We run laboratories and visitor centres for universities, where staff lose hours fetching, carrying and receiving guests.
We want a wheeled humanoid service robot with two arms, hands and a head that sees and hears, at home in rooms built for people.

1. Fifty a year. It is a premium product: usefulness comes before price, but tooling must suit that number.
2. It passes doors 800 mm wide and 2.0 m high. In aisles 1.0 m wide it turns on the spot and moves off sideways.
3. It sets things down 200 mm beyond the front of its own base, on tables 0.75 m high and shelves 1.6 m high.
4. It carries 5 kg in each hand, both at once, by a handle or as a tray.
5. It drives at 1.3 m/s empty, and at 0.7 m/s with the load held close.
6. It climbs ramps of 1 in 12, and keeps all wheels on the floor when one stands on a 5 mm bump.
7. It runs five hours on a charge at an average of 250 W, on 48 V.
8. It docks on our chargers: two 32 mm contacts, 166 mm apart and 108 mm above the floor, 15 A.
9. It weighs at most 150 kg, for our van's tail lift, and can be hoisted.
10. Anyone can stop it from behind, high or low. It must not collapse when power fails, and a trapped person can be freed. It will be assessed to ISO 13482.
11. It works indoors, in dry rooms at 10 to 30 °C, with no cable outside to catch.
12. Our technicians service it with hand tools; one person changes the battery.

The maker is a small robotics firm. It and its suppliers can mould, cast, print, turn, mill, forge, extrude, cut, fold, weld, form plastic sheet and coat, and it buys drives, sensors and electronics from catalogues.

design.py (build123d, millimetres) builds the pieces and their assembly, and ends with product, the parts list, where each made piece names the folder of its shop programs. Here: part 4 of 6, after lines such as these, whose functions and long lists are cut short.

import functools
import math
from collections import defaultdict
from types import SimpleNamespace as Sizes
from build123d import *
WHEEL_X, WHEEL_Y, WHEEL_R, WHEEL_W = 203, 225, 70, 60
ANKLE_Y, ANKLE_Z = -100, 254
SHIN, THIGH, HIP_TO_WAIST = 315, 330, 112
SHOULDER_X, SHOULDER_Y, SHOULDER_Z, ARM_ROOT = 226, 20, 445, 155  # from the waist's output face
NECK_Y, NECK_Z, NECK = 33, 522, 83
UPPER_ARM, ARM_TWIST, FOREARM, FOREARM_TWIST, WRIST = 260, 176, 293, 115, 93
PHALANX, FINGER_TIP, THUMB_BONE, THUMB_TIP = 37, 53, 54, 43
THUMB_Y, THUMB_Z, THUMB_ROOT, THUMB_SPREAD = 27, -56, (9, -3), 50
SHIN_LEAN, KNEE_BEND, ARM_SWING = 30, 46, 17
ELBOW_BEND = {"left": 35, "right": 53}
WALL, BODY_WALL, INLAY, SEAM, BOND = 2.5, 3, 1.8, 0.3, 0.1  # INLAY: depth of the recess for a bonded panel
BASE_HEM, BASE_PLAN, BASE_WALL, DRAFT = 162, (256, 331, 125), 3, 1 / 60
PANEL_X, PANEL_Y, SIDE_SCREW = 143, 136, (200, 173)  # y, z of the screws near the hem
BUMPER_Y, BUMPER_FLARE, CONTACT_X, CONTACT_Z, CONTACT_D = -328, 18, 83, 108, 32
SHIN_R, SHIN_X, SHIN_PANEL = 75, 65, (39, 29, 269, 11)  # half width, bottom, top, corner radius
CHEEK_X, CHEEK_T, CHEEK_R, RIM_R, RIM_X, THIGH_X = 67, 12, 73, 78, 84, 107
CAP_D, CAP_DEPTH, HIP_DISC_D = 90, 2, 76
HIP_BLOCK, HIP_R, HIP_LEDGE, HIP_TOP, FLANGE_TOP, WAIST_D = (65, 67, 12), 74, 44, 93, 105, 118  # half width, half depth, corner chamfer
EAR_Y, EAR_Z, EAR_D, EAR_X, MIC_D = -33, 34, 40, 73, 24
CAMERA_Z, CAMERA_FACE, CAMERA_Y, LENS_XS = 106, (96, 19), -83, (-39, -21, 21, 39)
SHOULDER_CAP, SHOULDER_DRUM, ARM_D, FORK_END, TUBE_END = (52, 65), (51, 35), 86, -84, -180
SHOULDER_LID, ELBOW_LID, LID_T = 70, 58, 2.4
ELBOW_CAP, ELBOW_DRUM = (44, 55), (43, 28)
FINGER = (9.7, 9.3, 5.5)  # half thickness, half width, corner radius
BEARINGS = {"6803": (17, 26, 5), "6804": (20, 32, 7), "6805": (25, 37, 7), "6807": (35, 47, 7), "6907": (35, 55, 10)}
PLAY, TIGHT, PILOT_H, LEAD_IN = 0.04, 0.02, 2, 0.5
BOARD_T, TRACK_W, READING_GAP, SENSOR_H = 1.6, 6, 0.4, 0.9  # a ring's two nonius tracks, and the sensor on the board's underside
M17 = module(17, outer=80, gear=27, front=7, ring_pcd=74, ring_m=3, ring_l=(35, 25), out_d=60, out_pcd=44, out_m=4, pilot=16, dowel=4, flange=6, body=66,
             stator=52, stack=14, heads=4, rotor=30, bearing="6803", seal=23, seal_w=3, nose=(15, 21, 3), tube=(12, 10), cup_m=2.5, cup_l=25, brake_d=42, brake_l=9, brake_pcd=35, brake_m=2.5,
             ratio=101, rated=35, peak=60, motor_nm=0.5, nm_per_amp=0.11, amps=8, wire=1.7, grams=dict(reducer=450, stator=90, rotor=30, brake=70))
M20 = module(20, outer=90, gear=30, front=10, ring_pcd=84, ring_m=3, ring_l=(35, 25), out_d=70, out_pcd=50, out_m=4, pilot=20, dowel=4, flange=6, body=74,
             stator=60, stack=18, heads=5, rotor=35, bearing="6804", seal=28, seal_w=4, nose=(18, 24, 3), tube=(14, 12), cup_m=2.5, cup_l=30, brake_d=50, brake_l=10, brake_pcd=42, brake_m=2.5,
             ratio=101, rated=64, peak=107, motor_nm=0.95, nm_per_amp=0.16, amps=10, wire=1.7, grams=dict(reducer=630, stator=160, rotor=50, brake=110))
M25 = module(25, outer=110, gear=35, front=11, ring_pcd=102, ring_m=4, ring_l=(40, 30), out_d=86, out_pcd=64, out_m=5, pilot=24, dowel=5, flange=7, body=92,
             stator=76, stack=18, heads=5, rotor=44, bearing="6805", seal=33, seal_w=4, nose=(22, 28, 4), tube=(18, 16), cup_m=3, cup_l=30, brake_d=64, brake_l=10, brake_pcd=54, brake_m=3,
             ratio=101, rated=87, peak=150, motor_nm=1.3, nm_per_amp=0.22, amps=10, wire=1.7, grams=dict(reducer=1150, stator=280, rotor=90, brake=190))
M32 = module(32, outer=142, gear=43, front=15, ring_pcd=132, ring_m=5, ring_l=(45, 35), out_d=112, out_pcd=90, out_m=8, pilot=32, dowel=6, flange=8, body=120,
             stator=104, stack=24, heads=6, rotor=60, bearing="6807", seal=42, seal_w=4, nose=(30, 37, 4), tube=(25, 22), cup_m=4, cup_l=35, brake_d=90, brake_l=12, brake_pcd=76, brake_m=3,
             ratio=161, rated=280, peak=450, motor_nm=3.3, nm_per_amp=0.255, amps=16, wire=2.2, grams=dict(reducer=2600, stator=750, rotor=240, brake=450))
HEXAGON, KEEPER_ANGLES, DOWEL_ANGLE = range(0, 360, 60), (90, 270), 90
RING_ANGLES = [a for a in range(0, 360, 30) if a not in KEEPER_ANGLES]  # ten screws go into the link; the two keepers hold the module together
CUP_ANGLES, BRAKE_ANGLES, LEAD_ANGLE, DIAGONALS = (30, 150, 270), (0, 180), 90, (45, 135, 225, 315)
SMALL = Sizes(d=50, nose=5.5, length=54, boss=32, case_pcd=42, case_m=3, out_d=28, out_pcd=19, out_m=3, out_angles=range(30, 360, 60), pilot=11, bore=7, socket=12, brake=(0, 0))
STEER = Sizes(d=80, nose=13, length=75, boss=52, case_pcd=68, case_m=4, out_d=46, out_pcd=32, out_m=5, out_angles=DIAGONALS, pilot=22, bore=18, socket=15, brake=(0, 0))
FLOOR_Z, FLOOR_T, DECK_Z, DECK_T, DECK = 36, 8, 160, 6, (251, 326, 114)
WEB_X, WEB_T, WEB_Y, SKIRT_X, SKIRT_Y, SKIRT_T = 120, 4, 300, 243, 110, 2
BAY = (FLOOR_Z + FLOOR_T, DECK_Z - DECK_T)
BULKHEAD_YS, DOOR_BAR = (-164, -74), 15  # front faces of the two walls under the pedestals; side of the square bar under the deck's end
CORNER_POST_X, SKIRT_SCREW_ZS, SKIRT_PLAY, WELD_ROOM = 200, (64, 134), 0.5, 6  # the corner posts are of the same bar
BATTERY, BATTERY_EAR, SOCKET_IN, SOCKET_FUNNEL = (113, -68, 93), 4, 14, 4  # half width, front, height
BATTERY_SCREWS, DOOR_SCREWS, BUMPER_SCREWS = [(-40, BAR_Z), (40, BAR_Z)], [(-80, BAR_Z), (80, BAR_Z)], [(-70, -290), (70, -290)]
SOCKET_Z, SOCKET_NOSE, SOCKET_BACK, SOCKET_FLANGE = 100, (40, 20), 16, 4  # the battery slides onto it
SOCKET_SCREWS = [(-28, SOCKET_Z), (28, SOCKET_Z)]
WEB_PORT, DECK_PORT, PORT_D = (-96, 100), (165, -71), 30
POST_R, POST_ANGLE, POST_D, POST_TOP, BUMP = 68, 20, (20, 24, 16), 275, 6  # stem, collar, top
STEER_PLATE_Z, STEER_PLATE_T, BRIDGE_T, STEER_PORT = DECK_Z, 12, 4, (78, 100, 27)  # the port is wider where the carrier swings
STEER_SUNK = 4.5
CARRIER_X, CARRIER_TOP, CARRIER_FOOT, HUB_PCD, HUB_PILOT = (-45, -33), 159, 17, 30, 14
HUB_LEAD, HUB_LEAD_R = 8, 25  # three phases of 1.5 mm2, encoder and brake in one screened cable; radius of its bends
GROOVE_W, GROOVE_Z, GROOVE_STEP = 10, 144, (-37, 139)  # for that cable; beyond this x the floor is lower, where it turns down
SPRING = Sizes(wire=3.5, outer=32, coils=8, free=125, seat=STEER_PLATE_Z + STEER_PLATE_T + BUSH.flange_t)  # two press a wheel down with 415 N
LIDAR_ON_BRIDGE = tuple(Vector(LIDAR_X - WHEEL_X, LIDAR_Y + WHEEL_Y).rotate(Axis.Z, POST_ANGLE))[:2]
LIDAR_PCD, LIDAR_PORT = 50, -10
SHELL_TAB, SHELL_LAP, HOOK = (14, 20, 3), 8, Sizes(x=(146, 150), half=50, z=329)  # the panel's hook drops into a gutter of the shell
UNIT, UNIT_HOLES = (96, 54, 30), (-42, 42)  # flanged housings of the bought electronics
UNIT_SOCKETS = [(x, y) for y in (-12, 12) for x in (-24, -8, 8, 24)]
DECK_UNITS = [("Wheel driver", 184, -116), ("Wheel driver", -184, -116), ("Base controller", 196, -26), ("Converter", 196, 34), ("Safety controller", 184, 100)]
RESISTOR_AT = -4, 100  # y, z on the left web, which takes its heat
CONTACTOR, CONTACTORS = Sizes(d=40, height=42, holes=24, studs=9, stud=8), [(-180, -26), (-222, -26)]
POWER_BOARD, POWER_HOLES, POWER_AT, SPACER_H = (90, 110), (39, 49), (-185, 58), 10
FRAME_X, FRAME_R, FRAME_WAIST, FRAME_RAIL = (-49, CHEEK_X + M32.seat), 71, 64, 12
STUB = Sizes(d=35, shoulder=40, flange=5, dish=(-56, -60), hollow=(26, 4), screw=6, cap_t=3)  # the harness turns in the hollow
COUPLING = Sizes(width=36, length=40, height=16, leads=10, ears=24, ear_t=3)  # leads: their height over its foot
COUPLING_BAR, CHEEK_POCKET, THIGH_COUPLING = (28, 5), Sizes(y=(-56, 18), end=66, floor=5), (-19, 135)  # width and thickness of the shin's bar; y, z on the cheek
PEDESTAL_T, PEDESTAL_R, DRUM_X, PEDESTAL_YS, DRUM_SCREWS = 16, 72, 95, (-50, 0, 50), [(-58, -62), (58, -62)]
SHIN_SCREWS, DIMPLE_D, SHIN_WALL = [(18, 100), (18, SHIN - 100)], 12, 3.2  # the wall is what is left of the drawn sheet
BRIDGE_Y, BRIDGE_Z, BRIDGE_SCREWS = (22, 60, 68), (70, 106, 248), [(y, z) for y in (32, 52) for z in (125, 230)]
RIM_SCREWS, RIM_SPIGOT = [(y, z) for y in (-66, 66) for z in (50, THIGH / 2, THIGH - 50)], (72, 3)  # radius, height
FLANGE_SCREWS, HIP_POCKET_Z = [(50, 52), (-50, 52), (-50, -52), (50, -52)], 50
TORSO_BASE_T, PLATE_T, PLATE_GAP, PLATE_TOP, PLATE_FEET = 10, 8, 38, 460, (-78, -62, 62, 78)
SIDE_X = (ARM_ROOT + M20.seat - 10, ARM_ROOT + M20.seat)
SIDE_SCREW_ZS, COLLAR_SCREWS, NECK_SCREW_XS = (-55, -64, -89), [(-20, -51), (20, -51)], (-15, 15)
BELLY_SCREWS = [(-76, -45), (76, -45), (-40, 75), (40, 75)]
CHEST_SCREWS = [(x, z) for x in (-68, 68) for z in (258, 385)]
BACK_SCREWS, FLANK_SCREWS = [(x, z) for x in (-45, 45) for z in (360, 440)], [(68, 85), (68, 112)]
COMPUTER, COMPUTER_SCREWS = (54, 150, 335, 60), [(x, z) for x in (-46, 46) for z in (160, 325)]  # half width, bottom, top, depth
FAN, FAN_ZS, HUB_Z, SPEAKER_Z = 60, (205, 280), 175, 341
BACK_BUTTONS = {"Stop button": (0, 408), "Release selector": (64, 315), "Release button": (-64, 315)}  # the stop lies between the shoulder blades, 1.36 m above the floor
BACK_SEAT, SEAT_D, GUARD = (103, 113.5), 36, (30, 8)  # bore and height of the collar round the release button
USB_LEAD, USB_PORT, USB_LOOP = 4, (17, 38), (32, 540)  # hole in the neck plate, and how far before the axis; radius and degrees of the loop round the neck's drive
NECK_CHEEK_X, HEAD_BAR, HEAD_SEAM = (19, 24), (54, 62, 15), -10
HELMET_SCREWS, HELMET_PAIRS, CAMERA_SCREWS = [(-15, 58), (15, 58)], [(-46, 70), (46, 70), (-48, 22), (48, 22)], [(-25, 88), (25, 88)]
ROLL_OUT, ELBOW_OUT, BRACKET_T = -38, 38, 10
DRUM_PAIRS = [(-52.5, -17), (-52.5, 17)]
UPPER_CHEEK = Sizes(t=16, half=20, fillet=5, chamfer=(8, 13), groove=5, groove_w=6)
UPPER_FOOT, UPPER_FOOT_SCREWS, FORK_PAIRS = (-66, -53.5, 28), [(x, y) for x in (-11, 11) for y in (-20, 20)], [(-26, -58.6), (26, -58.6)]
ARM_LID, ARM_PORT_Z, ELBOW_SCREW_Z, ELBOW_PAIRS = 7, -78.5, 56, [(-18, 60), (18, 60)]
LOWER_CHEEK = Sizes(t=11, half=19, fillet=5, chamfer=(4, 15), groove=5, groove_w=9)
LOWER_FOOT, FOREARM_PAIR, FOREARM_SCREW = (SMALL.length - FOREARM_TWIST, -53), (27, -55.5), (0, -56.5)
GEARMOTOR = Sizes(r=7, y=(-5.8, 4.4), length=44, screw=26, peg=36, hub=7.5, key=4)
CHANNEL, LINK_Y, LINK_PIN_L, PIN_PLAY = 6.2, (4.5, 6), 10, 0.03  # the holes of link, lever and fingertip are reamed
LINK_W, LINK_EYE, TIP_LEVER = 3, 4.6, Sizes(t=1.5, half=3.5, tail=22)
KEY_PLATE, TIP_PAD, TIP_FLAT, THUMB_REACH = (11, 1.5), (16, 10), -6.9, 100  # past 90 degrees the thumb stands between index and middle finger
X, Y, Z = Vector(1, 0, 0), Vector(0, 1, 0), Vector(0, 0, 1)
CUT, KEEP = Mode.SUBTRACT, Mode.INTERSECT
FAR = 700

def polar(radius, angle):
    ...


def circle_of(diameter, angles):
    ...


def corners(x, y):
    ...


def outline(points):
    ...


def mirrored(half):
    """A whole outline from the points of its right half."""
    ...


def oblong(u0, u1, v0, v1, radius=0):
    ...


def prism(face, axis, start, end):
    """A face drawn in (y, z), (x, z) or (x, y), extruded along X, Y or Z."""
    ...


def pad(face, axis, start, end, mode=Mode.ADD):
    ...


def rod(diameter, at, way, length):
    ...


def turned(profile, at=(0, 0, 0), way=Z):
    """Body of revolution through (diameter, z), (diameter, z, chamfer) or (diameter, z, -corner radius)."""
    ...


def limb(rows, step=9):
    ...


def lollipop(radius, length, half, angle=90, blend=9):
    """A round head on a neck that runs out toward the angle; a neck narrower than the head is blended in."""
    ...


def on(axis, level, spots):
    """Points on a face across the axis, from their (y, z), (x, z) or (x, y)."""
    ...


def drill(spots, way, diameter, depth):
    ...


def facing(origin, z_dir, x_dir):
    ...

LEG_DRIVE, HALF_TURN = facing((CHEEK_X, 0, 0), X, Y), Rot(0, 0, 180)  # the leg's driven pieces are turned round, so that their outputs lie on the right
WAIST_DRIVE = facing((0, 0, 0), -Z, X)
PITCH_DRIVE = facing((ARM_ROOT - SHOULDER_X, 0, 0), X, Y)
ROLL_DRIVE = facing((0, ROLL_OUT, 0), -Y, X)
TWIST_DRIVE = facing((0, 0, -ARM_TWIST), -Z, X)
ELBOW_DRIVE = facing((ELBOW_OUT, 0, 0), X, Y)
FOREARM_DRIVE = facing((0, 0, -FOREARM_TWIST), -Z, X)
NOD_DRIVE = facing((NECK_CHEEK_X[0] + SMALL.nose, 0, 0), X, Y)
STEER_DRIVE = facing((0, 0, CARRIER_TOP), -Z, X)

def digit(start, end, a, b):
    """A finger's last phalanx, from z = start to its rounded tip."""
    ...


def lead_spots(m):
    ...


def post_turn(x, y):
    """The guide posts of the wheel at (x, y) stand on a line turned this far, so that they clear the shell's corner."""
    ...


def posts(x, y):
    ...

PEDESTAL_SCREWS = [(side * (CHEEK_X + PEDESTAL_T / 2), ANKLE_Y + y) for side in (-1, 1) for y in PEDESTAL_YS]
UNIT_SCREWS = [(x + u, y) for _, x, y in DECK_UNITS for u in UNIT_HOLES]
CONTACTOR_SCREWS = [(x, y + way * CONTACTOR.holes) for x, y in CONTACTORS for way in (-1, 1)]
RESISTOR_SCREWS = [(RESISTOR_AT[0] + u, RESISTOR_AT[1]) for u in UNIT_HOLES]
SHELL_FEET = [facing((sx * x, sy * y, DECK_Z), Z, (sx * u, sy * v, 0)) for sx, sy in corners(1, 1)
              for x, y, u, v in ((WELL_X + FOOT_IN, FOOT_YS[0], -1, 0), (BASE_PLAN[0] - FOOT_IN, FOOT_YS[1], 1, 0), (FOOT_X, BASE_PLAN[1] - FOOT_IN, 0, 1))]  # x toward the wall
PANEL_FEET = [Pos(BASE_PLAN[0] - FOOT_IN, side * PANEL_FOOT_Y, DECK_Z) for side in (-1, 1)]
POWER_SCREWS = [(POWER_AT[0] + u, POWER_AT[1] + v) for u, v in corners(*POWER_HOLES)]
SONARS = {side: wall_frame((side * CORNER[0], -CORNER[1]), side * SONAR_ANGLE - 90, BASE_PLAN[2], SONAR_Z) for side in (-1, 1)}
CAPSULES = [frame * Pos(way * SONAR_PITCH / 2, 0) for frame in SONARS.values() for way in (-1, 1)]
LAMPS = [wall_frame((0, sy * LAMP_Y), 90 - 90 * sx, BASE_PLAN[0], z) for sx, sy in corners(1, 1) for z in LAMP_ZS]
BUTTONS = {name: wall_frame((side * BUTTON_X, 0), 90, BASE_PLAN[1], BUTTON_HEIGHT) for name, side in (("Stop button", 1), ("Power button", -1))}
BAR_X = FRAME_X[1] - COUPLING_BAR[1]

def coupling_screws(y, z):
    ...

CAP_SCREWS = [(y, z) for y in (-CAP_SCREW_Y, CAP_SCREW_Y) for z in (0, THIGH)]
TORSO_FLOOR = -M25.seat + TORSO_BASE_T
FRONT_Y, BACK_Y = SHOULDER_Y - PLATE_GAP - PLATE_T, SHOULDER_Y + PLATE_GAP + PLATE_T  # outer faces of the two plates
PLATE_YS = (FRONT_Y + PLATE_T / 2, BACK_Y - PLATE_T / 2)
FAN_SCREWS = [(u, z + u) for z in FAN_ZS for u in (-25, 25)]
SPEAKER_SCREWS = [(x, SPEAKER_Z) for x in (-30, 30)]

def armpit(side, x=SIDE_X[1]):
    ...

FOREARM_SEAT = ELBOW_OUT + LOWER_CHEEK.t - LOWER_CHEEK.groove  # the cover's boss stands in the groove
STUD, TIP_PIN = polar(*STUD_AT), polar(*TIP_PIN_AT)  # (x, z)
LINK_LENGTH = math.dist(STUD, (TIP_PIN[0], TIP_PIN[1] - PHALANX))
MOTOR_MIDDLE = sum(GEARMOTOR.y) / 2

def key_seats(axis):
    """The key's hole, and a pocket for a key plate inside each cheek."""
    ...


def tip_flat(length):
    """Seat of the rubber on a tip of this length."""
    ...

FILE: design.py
def make_tip_lever():
    # Takes the link's pin and the joint's pin in steel, and leads their moment into the nylon by its tail
    half, (u, v), eye = TIP_LEVER.half, TIP_PIN, LINK_EYE / 2
    with BuildPart() as lever:
        pad(outline([(half, half, 3), (-half, half, 3), (u - eye, v + eye / 2, 2), (u - eye, v - eye, 2), (-half, -7, 2), (-half, -TIP_LEVER.tail, 1), (half, -TIP_LEVER.tail, 1)]), Z, 0, TIP_LEVER.t)
        drill([Vector()], Z, 3 + PIN_PLAY, TIP_LEVER.t)
        drill([Vector(u, v, 0)], Z, 2 + PIN_PLAY, TIP_LEVER.t)
    return lever.part


def make_finger_link():
    # Crosses the phalanx, so that the tip curls with it
    with BuildPart() as link:
        pad(oblong(0, LINK_LENGTH, -LINK_W / 2, LINK_W / 2), Z, 0, LINK_Y[1] - LINK_Y[0])
        add([rod(LINK_EYE, (x, 0, 0), Z, LINK_Y[1] - LINK_Y[0]) for x in (0, LINK_LENGTH)])
        drill(on(Z, 0, [(0, 0), (LINK_LENGTH, 0)]), Z, 2 + PIN_PLAY, 2)
    return link.part


THUMB_JOINT = Pos(0, *THUMB_ROOT) * Rot(THUMB_SPREAD, 0, 0) * Pos(0, 0, -THUMB_BONE) * Rot(0, 0, 90)  # its gearmotor, seen from the swing axis

def make_thumb():
    """Forks over the swing gearmotor and holds the one that bends the tip."""
    g = GEARMOTOR
    with BuildPart() as bone:
        add(limb([(THUMB_BONE + 3, 9, 9, 2.6), (THUMB_BONE - 10, 12, 10.5, 2.8), (28, 11.8, 10.5, 2.8), (10.2, 10.6, 9.6, 3.2)], 6).moved(THUMB_JOINT))
        pad(lollipop(8.5, 12, 8.5), Z, -9, 9)
        pad(lollipop(g.r + 1, 30, g.r + 1, -90), Z, -CHANNEL, CHANNEL, CUT)
        pad(oblong(-FAR, FAR, -FAR, 5.5), Z, -CHANNEL, CHANNEL, CUT)
        for way in (-1, 1):  # room for the full swing, in a left and in a right hand
            pad(lollipop(g.r + 0.4, 30, g.r + 0.4, way * THUMB_REACH - 90), Z, -CHANNEL, CHANNEL, CUT)
        key_seats(Z)
        add(prism(oblong(-g.r - BOND, g.r + BOND, g.y[0] - BOND, g.y[1] + BOND), Z, 0, g.length).moved(THUMB_JOINT), mode=CUT)
        add(prism(oblong(0, g.r + 1.5, MOTOR_MIDDLE - 1.1, MOTOR_MIDDLE + 1.1), Z, 0, g.peg + 1.2).moved(THUMB_JOINT), mode=CUT)
        drill([Vector(0, 17, -13)], -Y, 3, 20)  # leads
    return bone.part


def make_thumb_tip():
    a, b, _ = FINGER
    with BuildPart() as tip:
        add(digit(0, -THUMB_TIP, a + 0.3, b))
        add(turned([(0, -b + 0.3), (2 * a, -b + 0.3, -3), (2 * a, b - 0.3, -3), (0, b - 0.3)], way=Y))
        pad(outline([(-FAR, 20), (20, 20), (20, 2), (7.9, 2), (7.9, -8, 3), (-FAR, -8)]), Y, -CHANNEL, CHANNEL, CUT)
        pad(outline([(-FAR, 0), (-a, 0), (-a, -6), (-FAR, -40)]), Y, -FAR, FAR, CUT)
        pad(oblong(-20, 20, -20, 20) - oblong(-8.9, 8.9, -8.3, 8.3, 5.8), Z, -17.8, -17, CUT)  # crease
        tip_flat(THUMB_TIP)
        key_seats(Y)
    return tip.part


# ================================================================ putting it together
PLACES, BODIES, FASTENERS, CASES = defaultdict(list), defaultdict(list), {}, {}
GROUPS, JOINS, JOINTS, DRIVES, COUPLES, LOOPS, STOPS, SPRINGS, CABLES, TOOLS, WHEELS = ([] for _ in range(11))
HERE, SIDES, CORE_COLOURS = Location(), {"left": 1, "right": -1}, ("red rubber", "black rubber", "grey rubber", "red rubber", "black rubber")
CAP, BUTTON, SUNK, TAPPING = ("Cap screw M", "ISO4762 M"), ("Button screw M", "ISO7380 M"), ("Sunk screw M", "ISO10642 M"), ("Tapping screw ", "TAPPING ")


def listed(vector):
    return [round(v, 10) for v in vector]


class Link:
    """A body, its frame in the product, and the bench on which its pieces go together."""

    def __init__(self, body, frame, steps=None):
        self.body, self.frame, self.steps = body, frame, [] if steps is None else steps

    def point(self, *p):
        return listed((self.frame * Pos(*p)).position)

    def way(self, direction):
        return listed((self.frame * Pos(direction)).position - self.frame.position)

    def child(self, shift=HERE, body=None):
        return Link(body or self.body, self.frame * shift, self.steps)

    def aside(self, shift=HERE):
        return Link(self.body, self.frame * shift)

    def on_bench(self, other):
        return Link(self.body, self.frame, other.steps)

    def place(self, piece, at=HERE):
        PLACES[piece].append(self.frame * at)
        BODIES[self.body].append(f"{piece}-{len(PLACES[piece])}")
        return BODIES[self.body][-1]

    def step(self, copies, way=None, travel=150):
        """way: where the copies come from, or a list of moves from their place outward."""
        how = {} if not self.steps else {"path": [self.way(move) for move in way]} if isinstance(way, list) else {"from": self.way(way), "travel": travel}
        self.steps.append({"put": copies, **how})

    def put(self, piece, way=None, travel=150, at=HERE, joined=None, to=None):
        copy = self.place(piece, at)
        self.step([copy], way, travel)
        if joined:
            JOINS.append([copy, to, joined])
        return copy

    def bring(self, name, bench, way=None, travel=150):
        GROUPS.append({"group": name, "steps": bench.steps})
        self.step(["@" + name], way, travel)

    def screw(self, kind, size, length, spots, way, path=None):
        """Screws whose heads bear at these points and look this way. Those in metal go in with medium threadlocker."""
        piece = f"{kind[0]}{size}x{length}"
        FASTENERS[piece] = {"bought": f"{kind[1]}{size}x{length}", "finish": "blackened steel" if kind is CAP else "zinc steel"}
        self.step([self.place(piece, Plane(p, z_dir=way).location) for p in spots], path or way, length + 15)

    def line(self, copy, hole, at, way):
        """Bonds a bush into a cable way of this copy; it goes in at this point, along the way."""
        self.put(f"Cable bush {hole}", -way, 25, Plane(at, z_dir=way).location, "glue", copy)

    def bearing(self, number, inner, at, way, seat_copy, joined="press"):
        """Sets a bearing into its seat; the inner ring goes with the other link."""
        rings = [self.place(f"Outer ring {number}", at), Link(inner.body, self.frame).place(f"Inner ring {number}", at)]
        self.step(rings, way, 80)
        JOINS.append([rings[0], seat_copy, joined])
        return rings[1]


def hinge(name, parent, child, link, axis, span=None, **more):
    JOINTS.append({"name": name, "type": "hinge", "on": parent.body, "moves": child.body, "at": link.point(0, 0, 0), "axis": link.way(axis), **({"range": list(span)} if span else {}), **more})


def drive(name, by, rated, peak, speed, brake=True):
    DRIVES.append({"joint": name, "by": by, "rated": rated, "peak": peak, "speed": speed, "brake": brake})


def cable(diameter, *runs, finish="black rubber", cores=1):
    """A cable along runs, each a link and points in its frame. Several cores lie in a bundle."""
    # Leads are threaded with their crimped contacts bare, and the housings are clipped on afterwards; a board deep in a bore is plugged before it slides in.
    # Outside the leg, a cable is tied down near both ends of a long straight; the ties and the plugs' housings are left out
    given, points = [(link.body, Vector(link.point(*p))) for link, *spots in runs for p in spots], []
    for (body, p), (following, q) in zip(given, [*given[1:], given[-1]]):
        ties = [p + (q - p).normalized() * 25, q - (q - p).normalized() * 25] if body == following and (q - p).length > 80 else []
        points += [(body, spot) for spot in (p, *ties)]
    ways = [(b[1] - a[1]).normalized() for a, b in zip(points, points[1:])]
    ways = [(u + v).normalized() for u, v in zip([ways[0], *ways], [*ways, ways[-1]])]
    across = [Plane((0, 0, 0), z_dir=ways[0]).x_dir]
    for way in ways[1:]:
        across.append((across[-1] - way * across[-1].dot(way)).normalized())
    for k, colour in enumerate(CORE_COLOURS[:cores] if cores > 1 else [finish]):
        u, v = polar(diameter / 2 / math.sin(math.pi / cores), 360 * k / cores) if cores > 1 else (0, 0)
        CABLES.append({"d": diameter, "finish": colour, "through": [[body, listed(p + side * u + way.cross(side) * v), listed(way)] for (body, p), way, side in zip(points, ways, across)]})


def eased(points, radius):
    """The points of a run whose corners are rounded to this radius."""
    points = [Vector(p) for p in points]
    out = [points[0]]
    for before, here, after in zip(points, points[1:], points[2:]):
        u, v = (here - before).normalized(), (after - here).normalized()
        turn, inward = math.acos(u.dot(v)), (v - u * u.dot(v)).normalized()
        start, count = here - u * (radius * math.tan(turn / 2)), math.ceil(turn / math.radians(23))
        out += [start + (u * math.sin(turn * k / count) + inward * (1 - math.cos(turn * k / count))) * radius for k in range(count + 1)]
    return [*out, points[-1]]


def fit_module(name, m, case, out, parent, speed):
    """Builds a joint module aside and screws it into its seat. case and out: the two links, both with z out of the output face."""
    size, bench = f" {m.size}", case.aside()
    rotor = Link(name + " rotor", case.frame)
    housing = bench.put("Housing" + size)
    bench.put("Shaft seal" + size, Z, 20, joined="press", to=housing)
    front = bench.bearing(m.bearing, rotor, Pos(0, 0, m.wall), -Z, housing)
    stator = bench.put("Stator" + size, -Z, 50, joined="glue", to=housing)
    shaft = rotor.put("Rotor shaft" + size)
    magnets = rotor.put("Rotor" + size, -Z, 70, joined="glue", to=shaft)
    bench.bring(name + " rotor", rotor, -Z, 100)
    rear = case.aside()
    cup = rear.put("End cup" + size)
    for spot in lead_spots(m):
        rear.put("Lead sleeve", Z, 15, Pos(*spot, m.grooves[0]), "glue", cup)
    rear.put("Wave spring" + size, Z, 20)
    back = rear.bearing(m.bearing, rotor, Pos(0, 0, m.rear + PILOT_H - m.width), Z, cup, "glue")
    bench.bring(name + " end cup", rear, -Z, 50)
    disc_copy = rotor.place("Brake disc" + size)
    bench.step([case.place("Brake" + size), disc_copy], -Z, 40)
    bench.screw(CAP, m.brake_m, 10, on(Z, m.floor - 6, circle_of(m.brake_pcd, BRAKE_ANGLES)), -Z)
    generator = rotor.on_bench(bench).put("Wave generator" + size, Z, 40)  # pressed on by its own hub, with the shaft's far end on the anvil
    reducer = case.aside()
    gear = [case.place("Reducer ring" + size), out.place("Reducer output" + size), generator]
    reducer.step(gear[:2])
    out.on_bench(reducer).put("Inner seal" + size, -Z, 40, joined="press", to=gear[1])
    bench.bring(name + " reducer", reducer, Z, 40)
    bench.screw(CAP, m.ring_m, m.ring_l[1], on(Z, -m.front, circle_of(m.ring_pcd, KEEPER_ANGLES)), Z)
    rotor.on_bench(bench).put("Rotor magnet" + size, -Z, 20, joined="glue", to=shaft)
    tube = out.on_bench(bench).put("Cable tube" + size, -Z, 120, joined="glue", to=gear[1])
    out.on_bench(bench).put("Output magnet" + size, -Z, 20, joined="glue", to=tube)
    board = bench.put("Driver board" + size, -Z, 20, Pos(0, 0, m.board) * Rot(180, 0, 0))
    bench.put("Tube bush" + size, -Z, 20, joined="glue", to=board)
    if m is M32:
        out.on_bench(bench).line(tube, m.tube[1], Z * (m.tube_end - 1), Z)
    bench.screw(CAP, m.cup_m, m.cup_l, on(Z, m.board - BOARD_T, circle_of(m.cup_pcd, CUP_ANGLES)), -Z)
    JOINS.extend([copy, shaft, "press"] for copy in (front, back, disc_copy, gear[2]))
    case.bring(name + " module", bench, Z, 130)
    case.screw(CAP, m.ring_m, m.ring_l[0], on(Z, -m.front, circle_of(m.ring_pcd, RING_ANGLES)), Z)
    axis = Vector(next(j["axis"] for j in JOINTS if j["name"] == name))
    JOINTS.append({"name": rotor.body, "type": "hinge", "on": case.body, "moves": rotor.body, "at": case.point(0, 0, m.wall), "axis": listed(axis)})
    inverted = parent.body == out.body
    COUPLES.append({"follows": rotor.body, "drive": name, "ratio": -m.ratio if inverted else m.ratio, "between": [gear[2], gear[not inverted]], "unit": True})
    drive(name, [stator, magnets], m.rated, m.peak, speed)
    for spot, (u, v), finish in zip(lead_spots(m), circle_of(1.16 * m.wire, (-30, 90, 210)), CORE_COLOURS):
        cable(m.wire, (case, (*spot, m.coils[0] + 1), (*spot, m.floor - 1), (u, m.lead_r + v, m.board + 1), (u, m.lead_r + v, m.board - BOARD_T)), finish=finish)
    cable(0.7, (case, (0, m.brake_d / 2, m.brake_end + 3), (0, m.lead_r - m.wire, m.tracks + 1), (0, m.lead_r - m.wire, m.board - BOARD_T)), cores=2)
    CASES[name] = case, m


def fit_bracket(link, piece, hole, frame):
    """Sets a bracket, with a bush in its cable way, onto the output at this frame."""
    bench = link.aside()
    bench.child(frame).line(bench.put(piece), hole, Z * (PILOT_H + 0.5), Z)
    link.bring(f"{link.body} bracket", bench, Plane(frame).z_dir, 30)


def bolt_output(m, out, grip, length, kind=CAP):
    out.screw(kind, m.out_m, length, on(Z, grip, circle_of(m.out_pcd, m.out_angles)), Z)


def socket(joint, side, y=0):
    """The run from a lying plug on a driver board, side -1 in or +1 out, to its tail. Those of the leg look to the middle; their leads lie at y."""
    case, m = CASES[joint]
    x, top = side * (m.stator / 2 - 4), m.board - BOARD_T
    if m is M32:
        return case, (side * (44 if abs(y) < 8 else 24), y, top - 2), (side * 17, y, top - 4.2)
    return case, (x, 3, top - 2), (x, -5.5, top - 4), (x, -14, top - 4)


def plugged(joint, y=0):
    """The run that ends in a driver board's inlet."""
    case, *points = socket(joint, -1, y)
    return case, *reversed(points)


def into_bore(joint):
    """The run from a driver board's outlet into the joint's cable tube."""
    _, m = CASES[joint]
    return *socket(joint, 1), (m.stator / 2 - 11, -21, m.board - 8), (5, -14, m.board - 11.5), (0, -3, m.board - 9.5), (0, 0, m.board - 1)


def jack(unit, k):
    """The run from a socket of a unit on the deck, straight up."""
    (_, x, y), (u, v) = unit, UNIT_SOCKETS[k]
    return [(x + u, y + v, DECK_Z + UNIT[2] + rise) for rise in (-5, 28)]


def fit_actuator(kind, case, out, way, travel=80):
    pair = [case.place(kind + " case"), out.place(kind + " output")]
    case.step(pair, way, travel)
    return pair


def fit_wheel(name, base, x, y):
    turn = 0 if x > 0 else 180
    slide = Link(name + " slide", Pos(x, y, 0))
    plate = slide.child(Rot(0, 0, post_turn(x, y)) * Pos(0, 0, STEER_PLATE_Z))
    steer = Link(name + " carrier", Pos(x, y, 0) * Rot(0, 0, turn), base.steps)
    wheel = Link(name + " wheel", steer.frame * facing((0, 0, WHEEL_R), X, Y), base.steps)
    plate_copy = plate.put("Steering plate")
    bushes = [plate.put("Guide bush", Z, 25, Pos(0, v), "press", plate_copy) for v in (POST_R, -POST_R)]
    case = plate.child(Pos(0, 0, -STEER_PLATE_Z) * STEER_DRIVE)
    pair = fit_actuator("Steering", case, steer.child(STEER_DRIVE), -Z)
    plate.screw(CAP, STEER.case_m, 16, on(Z, STEER_SUNK, circle_of(STEER.case_pcd, DIAGONALS)), -Z)
    base.bring(name + " steering", slide, Z, 60)
    spots = posts(x, y)
    pillars = [base.put("Guide post", Z, 60, Pos(*p, DECK_Z)) for p in spots]
    base.screw(CAP, 10, 25, on(Z, BAY[1], spots), -Z)
    for p in spots:
        spring = base.put("Wheel spring", Z, 110, Pos(*p, SPRING.seat))
        SPRINGS.append({"copy": spring, "from": [base.body, [*p, POST_TOP]], "to": [slide.body, [*p, SPRING.seat]]})
    bridge = base.aside(Pos(x, y, POST_TOP) * Rot(0, 0, post_turn(x, y) + turn))
    tie = bridge.put("Post bridge")
    if x * y < 0:
        lidar = bridge.child(Pos(*LIDAR_ON_BRIDGE))
        lidar.line(tie, 14, Vector(LIDAR_PORT, 0, BRIDGE_T), -Z)
        lidar.put("Lidar", Z, 20, Pos(0, 0, BRIDGE_T))
        lidar.screw(CAP, 4, 10, on(Z, 0, circle_of(LIDAR_PCD, DIAGONALS)), -Z)
        base.bring(name + " lidar", bridge, Z, 30)
    else:
        base.step(bridge.steps[0]["put"], Z, 30)
    base.screw(CAP, 6, 12, on(Z, POST_TOP + BRIDGE_T, spots), Z)
    steer.line(steer.put("Wheel carrier", -Z, 130), HUB_PILOT, Vector(CARRIER_X[0], 0, WHEEL_R), X)
    bolt_output(STEER, steer.child(STEER_DRIVE), CARRIER_FOOT, 30, SUNK)
    motor = [Link(steer.body, wheel.frame).place("Hub stator"), wheel.place("Hub rotor"), wheel.place("Tyre")]
    steer.step(motor, X, 100)
    Link(steer.body, wheel.frame, base.steps).screw(CAP, 5, 20, on(Z, CARRIER_X[0], circle_of(HUB_PCD, DIAGONALS)), -Z, [Z * -21, X * math.copysign(130, x * y)])
    JOINTS.append({"name": name + " spring", "type": "slide", "on": base.body, "moves": slide.body, "at": [*spots[0], STEER_PLATE_Z + 6], "axis": [0, 0, 1], "range": [0, BUMP], "holds_by": "load"})
    STOPS.extend([{"joint": name + " spring", "at": BUMP, "between": [bushes[0], pillars[0]]}, {"joint": name + " spring", "at": 0, "between": [plate_copy, "Deck-1"]}])
    hinge(name + " steering", slide, steer, slide.child(Pos(0, 0, STEER_PLATE_Z)), Z, (-100, 100))
    hinge(name + " wheel", steer, wheel, base.child(Pos(x, y, WHEEL_R)), X)
    drive(name + " steering", pair, 10, 25, 180, False)
    drive(name + " wheel", motor[:2], 7, 20, 1230)
    WHEELS.append([name + " wheel", motor[2]])
    top, side = CARRIER_TOP + STEER.length, math.copysign(1, x)
    driver, inward = DECK_UNITS[x < 0], range(4)[::int(side)]
    start, level, crest = jack(driver, inward[y > 0])[0], GROOVE_Z + HUB_LEAD / 2 + 0.5, top + 21
    run = [] if y < 0 else [(x - side * 40, 130, crest)]
    upper = eased([start, (*start[:2], crest), *run, (x, y, crest), (x, y, top - 24)], HUB_LEAD_R)
    offset = (STEER.bore - HUB_LEAD) / 2 - 0.5  # it leans on the far side of the bore, and twists on its whole length from the driver
    lower = eased([(offset, 0, level + 36), (offset, 0, level), (-53, 0, level), (-71, 0, WHEEL_R), (CARRIER_X[1] + 8, 0, WHEEL_R)], HUB_LEAD_R)
    cable(HUB_LEAD, (base, *upper[:-6]), (Link(slide.body, HERE), *upper[-6:]), (steer, *lower))
    plug = Vector(case.point(0, STEER.socket, 5 - STEER.length))
    cable(3, (base, *jack(driver, inward[2 + (y > 0)]), *([(x + side * 2, -80, top + 4), (x - side * 6, 150, top + 12)] if y > 0 else [(x - side * 8, -160, top + 8)])),
          (Link(slide.body, HERE), plug + Vector(0, math.copysign(14, -y), 26), plug + Z * 10, plug))


def fit_base():
    base = Link("base", HERE)
    floor = base.put("Floor", at=Pos(0, 0, FLOOR_Z))
    walls = [base.put("Web", Z, at=Pos(x, 0, 0), joined="weld", to=floor) for x in (WEB_X - WEB_T, -WEB_X)]  # MIG fillet welds
    bulkheads = [base.put(piece, Z, at=Pos(0, y, 0), joined="weld", to=floor) for piece, y in zip(("Front bulkhead", "Rear bulkhead"), BULKHEAD_YS)]
    across = [*bulkheads, base.put("Door bar", Y, 30)]
    JOINS.extend([piece, web, "weld"] for piece in across for web in walls)
    walls += [base.put("Corner post", Z, 30, Pos(*p), "weld", floor) for p in corners(CORNER_POST_X, SKIRT_Y - SKIRT_T - DOOR_BAR / 2)]
    deck = base.put("Deck", Z, 50, Pos(0, 0, BAY[1]))
    JOINS.extend([wall, deck, "weld"] for wall in walls + across)
    for sx, sy in corners(1, 1):
        base.put("Shell tab", Z, 20, facing((sx * (DECK[0] - SHELL_TAB[2]), sy * SIDE_SCREW[0], DECK_Z), X * sx, Y * sx), "weld", deck)
    for side in (1, -1):
        base.put("Deck grommet", Z, 15, Pos(side * DECK_PORT[0], DECK_PORT[1], BAY[1]))
        base.put("Web grommet", X * -side, 15, facing((side * WEB_X, *WEB_PORT), X * -side, Y))
    base.put("Battery socket", -Y, 200)
    base.screw(CAP, 4, 8, on(Y, BULKHEAD_YS[1] - SOCKET_FLANGE, SOCKET_SCREWS), -Y)
    for name, x, y in DECK_UNITS:
        base.put(name, Z, 30, Pos(x, y, DECK_Z))
    base.step([base.place("Contactor", Pos(*p, DECK_Z)) for p in CONTACTORS], Z, 30)
    base.screw(CAP, 4, 8, on(Z, DECK_Z + 3, UNIT_SCREWS + CONTACTOR_SCREWS), Z)
    base.put("Braking resistor", X, 140, facing((WEB_X, *RESISTOR_AT), X, Y))
    base.screw(CAP, 4, 8, on(X, WEB_X + 3, RESISTOR_SCREWS), X)
    for side in (1, -1):
        base.put("Side skirt", X * side, 140, Rot(0, 0, 90 - 90 * side))
        for way in (1, -1):
            base.screw(BUTTON, 4, 8, on(Y, way * SKIRT_Y, [(side * CORNER_POST_X, z) for z in SKIRT_SCREW_ZS]), Y * way)
    base.step([base.place("Board spacer", Pos(*p, DECK_Z)) for p in POWER_SCREWS], Z, 20)
    base.put("Power board", Z, 30, Pos(*POWER_AT, DECK_Z + SPACER_H))
    base.screw(CAP, 3, 16, on(Z, DECK_Z + SPACER_H + BOARD_T, POWER_SCREWS), Z)
    for name, (x, y) in zip(("rear left", "rear right", "front right", "front left"), corners(WHEEL_X, WHEEL_Y)):
        fit_wheel(name, base, x, y)
    return base


def close_base(base):
    base.put("Battery", Y, 400)
    base.screw(CAP, 6, 12, on(Y, WEB_Y + BATTERY_EAR, BATTERY_SCREWS), Y)
    bench, back = base.aside(), base.child(Rot(0, 0, 180))
    cover = bench.put("Bumper")
    for x in (-CONTACT_X, CONTACT_X):
        bench.put("Charging contact", -Y, 30, facing((x, BUMPER_Y + 6, CONTACT_Z), -Y, X), "glue", cover)
    base.bring("bumper", bench, -Y, 60)
    base.screw(TAPPING, 4.2, 19, on(Z, FLOOR_Z, BUMPER_SCREWS), -Z)
    back.put("Battery door", -Y, 60)
    base.screw(CAP, 4, 10, on(Y, WEB_Y + 4, DOOR_SCREWS), Y)


def fit_shell(base):
    bench, rear = base.aside(), base.aside()
    quarters = {(sx, sy): half.put(f"Base shell {end} {name}", X * sx, 30) for half, end, sy in ((bench, "front", -1), (rear, "rear", 1)) for name, sx in SIDES.items()}
    bench.bring("shell's rear half", rear, Y, 30)
    JOINS.extend([quarters[a], quarters[b], "glue"] for a, b in zip(corners(1, 1), corners(1, 1)[1:] + corners(1, 1)[:1]))
    for fitting, frames in (("Lamp", LAMPS), ("Sonar", CAPSULES), ("Sonar bezel", SONARS.values())):
        for frame in frames:
            bench.child(frame).put(fitting, Z, 30, joined="glue", to=quarters[math.copysign(1, frame.position.X), math.copysign(1, frame.position.Y)])
    for button, frame in BUTTONS.items():
        bench.child(frame).put(button, Z, 40)
        bench.child(frame).put("Panel nut", [Z * -19.5, Y * -90], at=Pos(0, 0, -BASE_WALL - 5))
    screw_down = lambda link, feet: link.screw(TAPPING, 4.2, 19, [frame.position - Z * DECK_T for frame in feet], -Z, [Z * -140])
    base.bring("shell", bench, Z, 220)
    screw_down(base, SHELL_FEET)
    for side in SIDES.values():
        flank_side = base.child(Rot(0, 0, 90 - 90 * side))
        flank_side.screw(BUTTON, 3, 6, on(X, DECK[0] + 2.5, mirrored([SIDE_SCREW])), X)
        flank_side.put("Side panel", Z, 220)
        screw_down(flank_side, PANEL_FEET)


def fit_idler_hub(link):
    hub = link.child(HALF_TURN * facing((FRAME_X[0], 0, 0), -X, Y))
    hub.put("Idler hub", Z, 40)
    hub.screw(CAP, M32.ring_m, 14, on(Z, STUB.flange, circle_of(M32.ring_pcd, HEXAGON)), Z)


def fit_bearing_cap(link):
    cap = link.child(facing((CHEEK_X + BEARINGS["6907"][2], 0, 0), X, Y))
    cap.put("Bearing cap", Z, 20)
    cap.screw(CAP, STUB.screw, 12, [Z * STUB.cap_t], Z)


def fit_coupling(link, frame):
    coupling = link.child(frame)
    coupling.put("Harness coupling", Z, 70)
    coupling.screw(CAP, 4, 8, on(Z, COUPLING.ear_t, coupling_screws(0, 0)), Z)


def fit_leg(base):
    ankle = base.aside(Pos(0, ANKLE_Y, ANKLE_Z))
    shin = Link("shin", ankle.frame * Rot(-SHIN_LEAN, 0, 0), ankle.steps)
    knee = shin.child(Pos(0, 0, SHIN))
    thigh = Link("thigh", knee.frame * Rot(KNEE_BEND, 0, 0), base.steps)
    top = thigh.child(Pos(0, 0, THIGH))
    hip = Link("hip", top.frame * Rot(SHIN_LEAN - KNEE_BEND, 0, 0))
    # Each range is the joint's own: the controller refuses the combinations in which the robot would tip or meet itself
    hinge("ankle", base, shin, ankle, X, (SHIN_LEAN - 60, SHIN_LEAN + 75))
    hinge("knee", shin, thigh, knee, X, (-KNEE_BEND, 145 - KNEE_BEND))
    hinge("hip", thigh, hip, hip, X, (KNEE_BEND - SHIN_LEAN - 85, KNEE_BEND - SHIN_LEAN + 90))
    output, bush = HALF_TURN * LEG_DRIVE, M32.pilot - 3
    shin.put("Shin frame", at=HALF_TURN)
    fit_module("ankle", M32, shin.child(output), ankle.child(output), base, 40)
    fit_module("knee", M32, knee.child(output * HALF_TURN), thigh.child(output), shin, 60)
    fit_coupling(shin, facing((-BAR_X, 0, SHIN / 2), X, Y))  # the boards' leads are plugged, and those to the outputs threaded, before the hubs go on
    fit_idler_hub(shin)
    fit_idler_hub(knee)
    for piece, side in (("Shin cover rear", 1), ("Shin cover front", -1)):
        cover = shin.put(piece, Y * side, 90)
        shin.screw(BUTTON, 4, 12, on(Y, side * (FRAME_WAIST + SHIN_WALL), SHIN_SCREWS), Y * side)
    shin.put("Shin panel", -Y, 20, facing((0, INLAY - BOND - SHIN_R, 0), -Y, X), "glue", cover)  # on tape that peels off for the screws
    driven = ankle.aside(HALF_TURN)
    driven.line(driven.put("Drive pedestal"), bush, X * (CHEEK_X + PEDESTAL_T), -X)
    ankle.bring("drive pedestal", driven, -X, 40)
    bolt_output(M32, ankle.child(output), PEDESTAL_T, 30)
    idler = ankle.aside()
    idler.bearing("6907", shin, LEG_DRIVE, -X, idler.put("Idler pedestal"))
    ankle.bring("idler pedestal", idler, X, 40)
    fit_bearing_cap(shin)
    for turn in (0, 180):
        side = ankle.child(Rot(0, 0, turn))
        side.put("Ankle cap", X, 30)
        side.screw(CAP, 4, 14, on(X, CHEEK_X + PEDESTAL_T + 6, DRUM_SCREWS), X)
    base.bring("shin", ankle, Z, 200)
    base.screw(CAP, 8, 20, on(Z, BAY[1], PEDESTAL_SCREWS), -Z)
    hip.put("Hip block", at=HALF_TURN)
    fit_module("hip", M32, hip.child(output), top.child(output), thigh, 60)
    fit_idler_hub(hip)
    for name, side in reversed(SIDES.items()):
        bench = thigh.aside()
        plate = bench.put("Drive cheek" if side < 0 else "Idler cheek")
        bench.put("Thigh rim", X * side, 30, Rot(0, 0, 90 - 90 * side))
        bench.screw(TAPPING, 2.9, 16, on(X, side * (CHEEK_X + 3), RIM_SCREWS), X * -side)
        for link, z in ((shin, 0), (hip, THIGH)):
            if side < 0:
                bench.line(plate, bush, Vector(-CHEEK_X - CHEEK_T, 0, z), X)
            else:
                bench.bearing("6907", link, Pos(0, 0, z) * LEG_DRIVE, -X, plate)
        thigh.bring(name + " cheek", bench, X * side, 40)
        if side < 0:
            bolt_output(M32, thigh.child(output), CHEEK_T, 25)
            thigh.bring("hip", hip, X, 160)
            bolt_output(M32, top.child(output), CHEEK_T, 25)
            fit_coupling(thigh, facing((-CHEEK_X - CHEEK_POCKET.floor, *THIGH_COUPLING), -X, Y))
            thigh.put("Thigh bridge", X, 160)
        thigh.screw(CAP, 6, 20, on(X, side * (CHEEK_X + CHEEK_T), BRIDGE_SCREWS), X * side)
    for link in (knee, hip):
        fit_bearing_cap(link.on_bench(base))
    for turn in (0, 180):
        side = thigh.child(Rot(0, 0, turn))
        side.step([side.place("Standoff", facing(p, X, Y)) for p in on(X, CHEEK_X + CHEEK_T, CAP_SCREWS)], X, 20)
        cover = side.put("Thigh cover", X, 30)
        side.screw(SUNK, 3, 8, on(X, THIGH_X - CAP_DEPTH, CAP_SCREWS), X)
        for piece, z in (("Knee cap", 0), ("Hip ring", THIGH), ("Hip disc", THIGH)):
            side.put(piece, X, 10, facing((THIGH_X - CAP_DEPTH, 0, z), X, Y), "glue", cover)  # on tape that peels off for the screws
    return ankle, shin, thigh, hip.on_bench(base)


def fit_torso(hip):
    torso = Link("torso", hip.frame * Pos(0, 0, HIP_TO_WAIST))
    hinge("waist", hip, torso, torso, Z, (-90, 90))
    torso.put("Torso base")
    for piece in ("Torso front plate", "Torso back plate"):
        torso.put(piece, Z, 30)
    torso.screw(CAP, 4, 16, on(Z, -M25.seat, [(x, y) for x in PLATE_FEET for y in PLATE_YS]), -Z)
    out = hip.on_bench(torso).child(Pos(0, 0, HIP_TO_WAIST) * WAIST_DRIVE)
    fit_module("waist", M25, torso.child(WAIST_DRIVE), out, hip, 90)
    fit_bracket(hip.on_bench(torso), "Waist flange", 21, Pos(0, 0, HIP_TO_WAIST) * WAIST_DRIVE)
    bolt_output(M25, out, HIP_TO_WAIST - HIP_TOP - 7, 20)
    hip.bring("torso frame", torso, Z, 60)
    hip.screw(CAP, 6, 16, on(Z, FLANGE_TOP - 6, FLANGE_SCREWS), Z)
    torso = torso.on_bench(hip)
    for piece, side in (("Belly front", -1), ("Belly rear", 1)):
        belly_copy = torso.put(piece, Y * side, 130)
        torso.screw(TAPPING, 2.9, 19, on(Z, TORSO_FLOOR, [p for p in BELLY_SCREWS if p[1] * side > 0]), Z)
        if side < 0:
            torso.put("Belly trim", -Y, 60, joined="glue", to=belly_copy)
    return torso


def fit_shoulder(name, side, torso):
    root = torso.child(Pos(0, SHOULDER_Y, SHOULDER_Z) * Rot(0, 0, 90 - 90 * side))
    shoulder = Link(name + " shoulder", torso.frame * Pos(side * SHOULDER_X, SHOULDER_Y, SHOULDER_Z) * Rot(ARM_SWING, 0, 0) * Rot(0, 90 - 90 * side, 0), torso.steps)
    hinge(name + " shoulder pitch", torso, shoulder, torso.child(Pos(side * ARM_ROOT, SHOULDER_Y, SHOULDER_Z)), -X, (ARM_SWING - 170, ARM_SWING + 170))
    bench, reach = root.aside(), PLATE_GAP + PLATE_T / 2
    bench.put("Shoulder plate")
    bench.put("Shoulder collar", X, 30)
    bench.screw(TAPPING, 2.9, 19, on(X, SIDE_X[0], COLLAR_SCREWS), -X)
    root.bring(name + " shoulder plate", bench, X, 40)
    root.screw(CAP, 4, 16, on(X, SIDE_X[1], [(y, z) for y in (-reach, reach) for z in SIDE_SCREW_ZS]), X)
    fit_module(name + " shoulder pitch", M20, root.child(Pos(SHOULDER_X, 0, 0) * PITCH_DRIVE), shoulder.child(PITCH_DRIVE), torso, 120)
    return shoulder

def fit_chest(torso):
    """Electronics, the neck's drive and the shells."""
    bench = torso.aside()
    neck = Link("neck", torso.frame * Pos(0, NECK_Y, NECK_Z + NECK), torso.steps)
    plate = bench.put("Neck plate")
    bench.line(plate, USB_PORT[0], Vector(0, NECK_Y - USB_PORT[1], PLATE_TOP - 0.75), Z)
    pair = fit_actuator("Actuator", bench.child(Pos(0, NECK_Y, NECK_Z)), neck.child(Pos(0, 0, -NECK)), Z)
    bench.screw(CAP, SMALL.case_m, 14, on(Z, PLATE_TOP, [(x, NECK_Y + y) for x, y in circle_of(SMALL.case_pcd, DIAGONALS)]), -Z)
    hinge("neck yaw", torso, neck, neck.child(Pos(0, 0, -NECK)), Z, (-80, 80))
    drive("neck yaw", pair, 8.9, 11, 120)
    torso.put("Computer", X, 160)
    torso.screw(CAP, 4, 14, on(Y, BACK_Y, COMPUTER_SCREWS), Y)
    for z in FAN_ZS:
        torso.put("Fan", Y, 30, facing((0, BACK_Y, z), Y, X))
    torso.screw(CAP, 4, 20, on(Y, BACK_Y + 15, FAN_SCREWS), Y)
    torso.put("Chest hub", Z, 70, facing((0, FRONT_Y, HUB_Z), -Y, X))
    torso.screw(CAP, 4, 10, on(Y, FRONT_Y - 3, [(x, HUB_Z) for x in UNIT_HOLES]), -Y)
    torso.put("Speaker", Y, 30, facing((0, BACK_Y, SPEAKER_Z), Y, X))
    torso.screw(CAP, 4, 10, on(Y, BACK_Y + 3, SPEAKER_SCREWS), Y)
    torso.bring("neck drive", bench, Z, 30)
    torso.screw(CAP, 4, 16, on(Z, NECK_Z - SMALL.length, [(x, y) for x in NECK_SCREW_XS for y in PLATE_YS]), Z)
    fit_bracket(neck, "Neck bracket", 8, Pos(0, 0, -NECK))
    bolt_output(SMALL, neck.child(Pos(0, 0, -NECK)), 7, 12)
    torso.put("Neck sleeve", Z, 180, joined="glue", to=plate)
    chest = torso.put("Chest shell", -Y, 150)
    torso.screw(TAPPING, 2.9, 16, on(Y, FRONT_Y + PLATE_T, CHEST_SCREWS), Y)
    torso.put("Chest band", -Y, 50, joined="glue", to=chest)
    bench = torso.aside()
    back = bench.put("Back shell")
    for button, (x, z) in BACK_BUTTONS.items():
        bench.put(button, Y, 40, facing((x, BACK_SEAT[1], z), Y, X))
        bench.put("Panel nut", -Y, 25, facing((x, BACK_SEAT[0] - 5, z), Y, X))
    torso.bring("back", bench, Y, 120)
    torso.screw(CAP, 4, 10, on(Y, BACK_Y + 4, BACK_SCREWS), Y)
    for piece, shell in (("Neck trim front", chest), ("Neck trim rear", back)):
        torso.put(piece, Z, 180, joined="glue", to=shell)
    for name, side in SIDES.items():
        torso.screw(CAP, 4, 12, armpit(side, SIDE_X[1] + 4), X * side)
        shell = torso.put("Flank " + name, X * side, 130)
        torso.screw(CAP, 4, 10, on(Y, BACK_Y + 4, [(side * x, z) for x, z in FLANK_SCREWS]), Y)
        torso.put("Flank insert " + name, X * side, 60, joined="glue", to=shell)
    return neck


def fit_head(neck):
    head = Link("head", neck.frame, neck.steps)
    case, out = neck.child(NOD_DRIVE), head.child(NOD_DRIVE)
    pair = fit_actuator("Actuator", case, out, [Z * -8, Y * 80])
    case.screw(BUTTON, SMALL.case_m, 8, on(Z, -2.5, circle_of(SMALL.case_pcd, DIAGONALS)), Z)
    head.put("Head bracket", X, 30)
    bolt_output(SMALL, out, 6, 12, BUTTON)
    hinge("neck pitch", neck, head, neck, X, (-30, 30))
    drive("neck pitch", pair, 8.9, 11, 120)
    head.put("Helmet rear", Y, 90)
    head.screw(CAP, 3, 10, on(Y, HEAD_BAR[2] + 3, HELMET_SCREWS), Y)
    face = head.aside()
    shell = face.put("Helmet front")
    face.put("Camera", Y, 70)
    face.screw(TAPPING, 2.9, 13, on(Y, CAMERA_Y + 21, CAMERA_SCREWS), Y)
    face.put("Visor", -Y, 60, joined="glue", to=shell)
    for side in (-1, 1):
        face.put("Microphone", X * side, 15, facing((side * (EAR_X - 4), EAR_Y, EAR_Z), X * side, Y), "glue", shell)
    head.bring("face", face, -Y, 100)
    head.screw(TAPPING, 2.9, 13, on(Y, HEAD_SEAM + 3, HELMET_PAIRS), Y)
    return head


def fit_arm(name, side, shoulder):
    arm = Link(name + " upper arm", shoulder.frame * Rot(0, 90 - 90 * side, 0))
    elbow = arm.child(Pos(0, 0, -UPPER_ARM), name + " elbow")
    forearm = elbow.child(Rot(-ELBOW_BEND[name], 0, 0), name + " forearm")
    fork = forearm.child(body=name + " wrist fork")
    cross = fork.child(Pos(0, 0, -FOREARM), name + " wrist cross")
    wrist = cross.child(body=name + " hand")
    hinge(name + " shoulder roll", shoulder, arm, arm, Y * -side, (-15, 150))
    hinge(name + " arm twist", arm, elbow, arm.child(TWIST_DRIVE), Z * side, (-160, 160))
    hinge(name + " elbow", elbow, forearm, elbow, -X, (-ELBOW_BEND[name], 125 - ELBOW_BEND[name]))
    hinge(name + " forearm twist", forearm, fork, fork.child(FOREARM_DRIVE), Z * side, (-160, 160))
    hinge(name + " wrist yaw", cross, wrist, cross, Y * -side, (-45, 45))

    fit_bracket(shoulder, "Shoulder bracket", 17, PITCH_DRIVE)
    bolt_output(M20, shoulder.child(PITCH_DRIVE), 10, 16)
    fit_module(name + " shoulder roll", M20, shoulder.child(ROLL_DRIVE), arm.child(ROLL_DRIVE), shoulder, 120)
    shoulder.put("Shoulder drum front", -Y, 60)
    shoulder.put("Shoulder drum rear", Y, 70)
    shoulder.screw(TAPPING, 2.9, 22, on(Y, ROLL_OUT - M20.seat + BRACKET_T + 3, DRUM_PAIRS), Y)

    arm.line(arm.put("Upper arm"), 10, Vector(0, -37, ARM_PORT_Z), Y)
    arm.put("Upper cheek", Z, 20)
    arm.screw(CAP, 4, 16, on(Z, UPPER_FOOT[1] - 4, UPPER_FOOT_SCREWS), Z)
    twist = elbow.child(Pos(0, 0, UPPER_ARM) * TWIST_DRIVE)
    fit_module(name + " arm twist", M17, arm.child(TWIST_DRIVE), twist, arm, 150)
    fit_bracket(elbow, "Elbow bracket", 8, Pos(0, 0, UPPER_ARM) * TWIST_DRIVE)
    bolt_output(M17, twist, 9, 16)
    fit_module(name + " elbow", M17, elbow.child(ELBOW_DRIVE), forearm.child(ELBOW_DRIVE), elbow, 150)
    elbow.put("Elbow cover rear", Y, 60)
    elbow.screw(BUTTON, 3, 10, [Vector(0, 24.5, ELBOW_SCREW_Z)], Y)
    elbow.put("Elbow cover front", -Y, 60)
    elbow.screw(TAPPING, 2.9, 13, on(Y, 2.5, ELBOW_PAIRS), Y)

    bench = forearm.aside()
    bench.put("Forearm cheek")
    drive(name + " forearm twist", fit_actuator("Actuator", bench.child(FOREARM_DRIVE), fork.child(FOREARM_DRIVE), Z, 20), 8.9, 11, 200)
    bench.screw(BUTTON, SMALL.case_m, 14, on(Z, LOWER_FOOT[1], circle_of(SMALL.case_pcd, DIAGONALS)), Z)
    forearm.bring(name + " forearm", bench, X, 100)
    bolt_output(M17, forearm.child(ELBOW_DRIVE), LOWER_CHEEK.t - M17.out_m, 14)
    fit_cover(forearm, "Elbow fork left", "Elbow lid", X, ELBOW_CAP[1])
    forearm.screw(BUTTON, 3, 10, on(X, FOREARM_SEAT + 3, [FOREARM_SCREW]), X)
    fit_cover(forearm, "Elbow fork right", "Elbow lid", -X, ELBOW_CAP[1])
    forearm.screw(TAPPING, 2.9, 13, on(X, 3, [FOREARM_PAIR]), X)
    fit_wrist(name, fork, cross, wrist)

    shoulder.bring(name + " arm", arm, -Y, 110)
    arm = arm.on_bench(shoulder)
    bolt_output(M20, arm.child(ROLL_DRIVE), UPPER_CHEEK.t - M20.out_m, 20)
    fit_cover(arm, "Shoulder fork rear", "Shoulder lid", Y, SHOULDER_CAP[1])
    arm.screw(CAP, 3, 10, [Vector(0, UPPER_FOOT[2] + 3, sum(UPPER_FOOT[:2]) / 2)], Y)
    fit_cover(arm, "Shoulder fork front", "Shoulder lid", -Y, SHOULDER_CAP[1])
    arm.screw(TAPPING, 2.9, 13, on(Y, 3, FORK_PAIRS), Y)
    wire_arm(name, shoulder, arm, elbow, forearm, fork, cross)
    return wrist.on_bench(shoulder)


def fit_cover(link, cover, lid, way, top):
    copy = link.put(cover, way, 70)
    link.put(lid, way, 12, Plane(way * (top - LID_T), z_dir=way).location, "glue", copy)
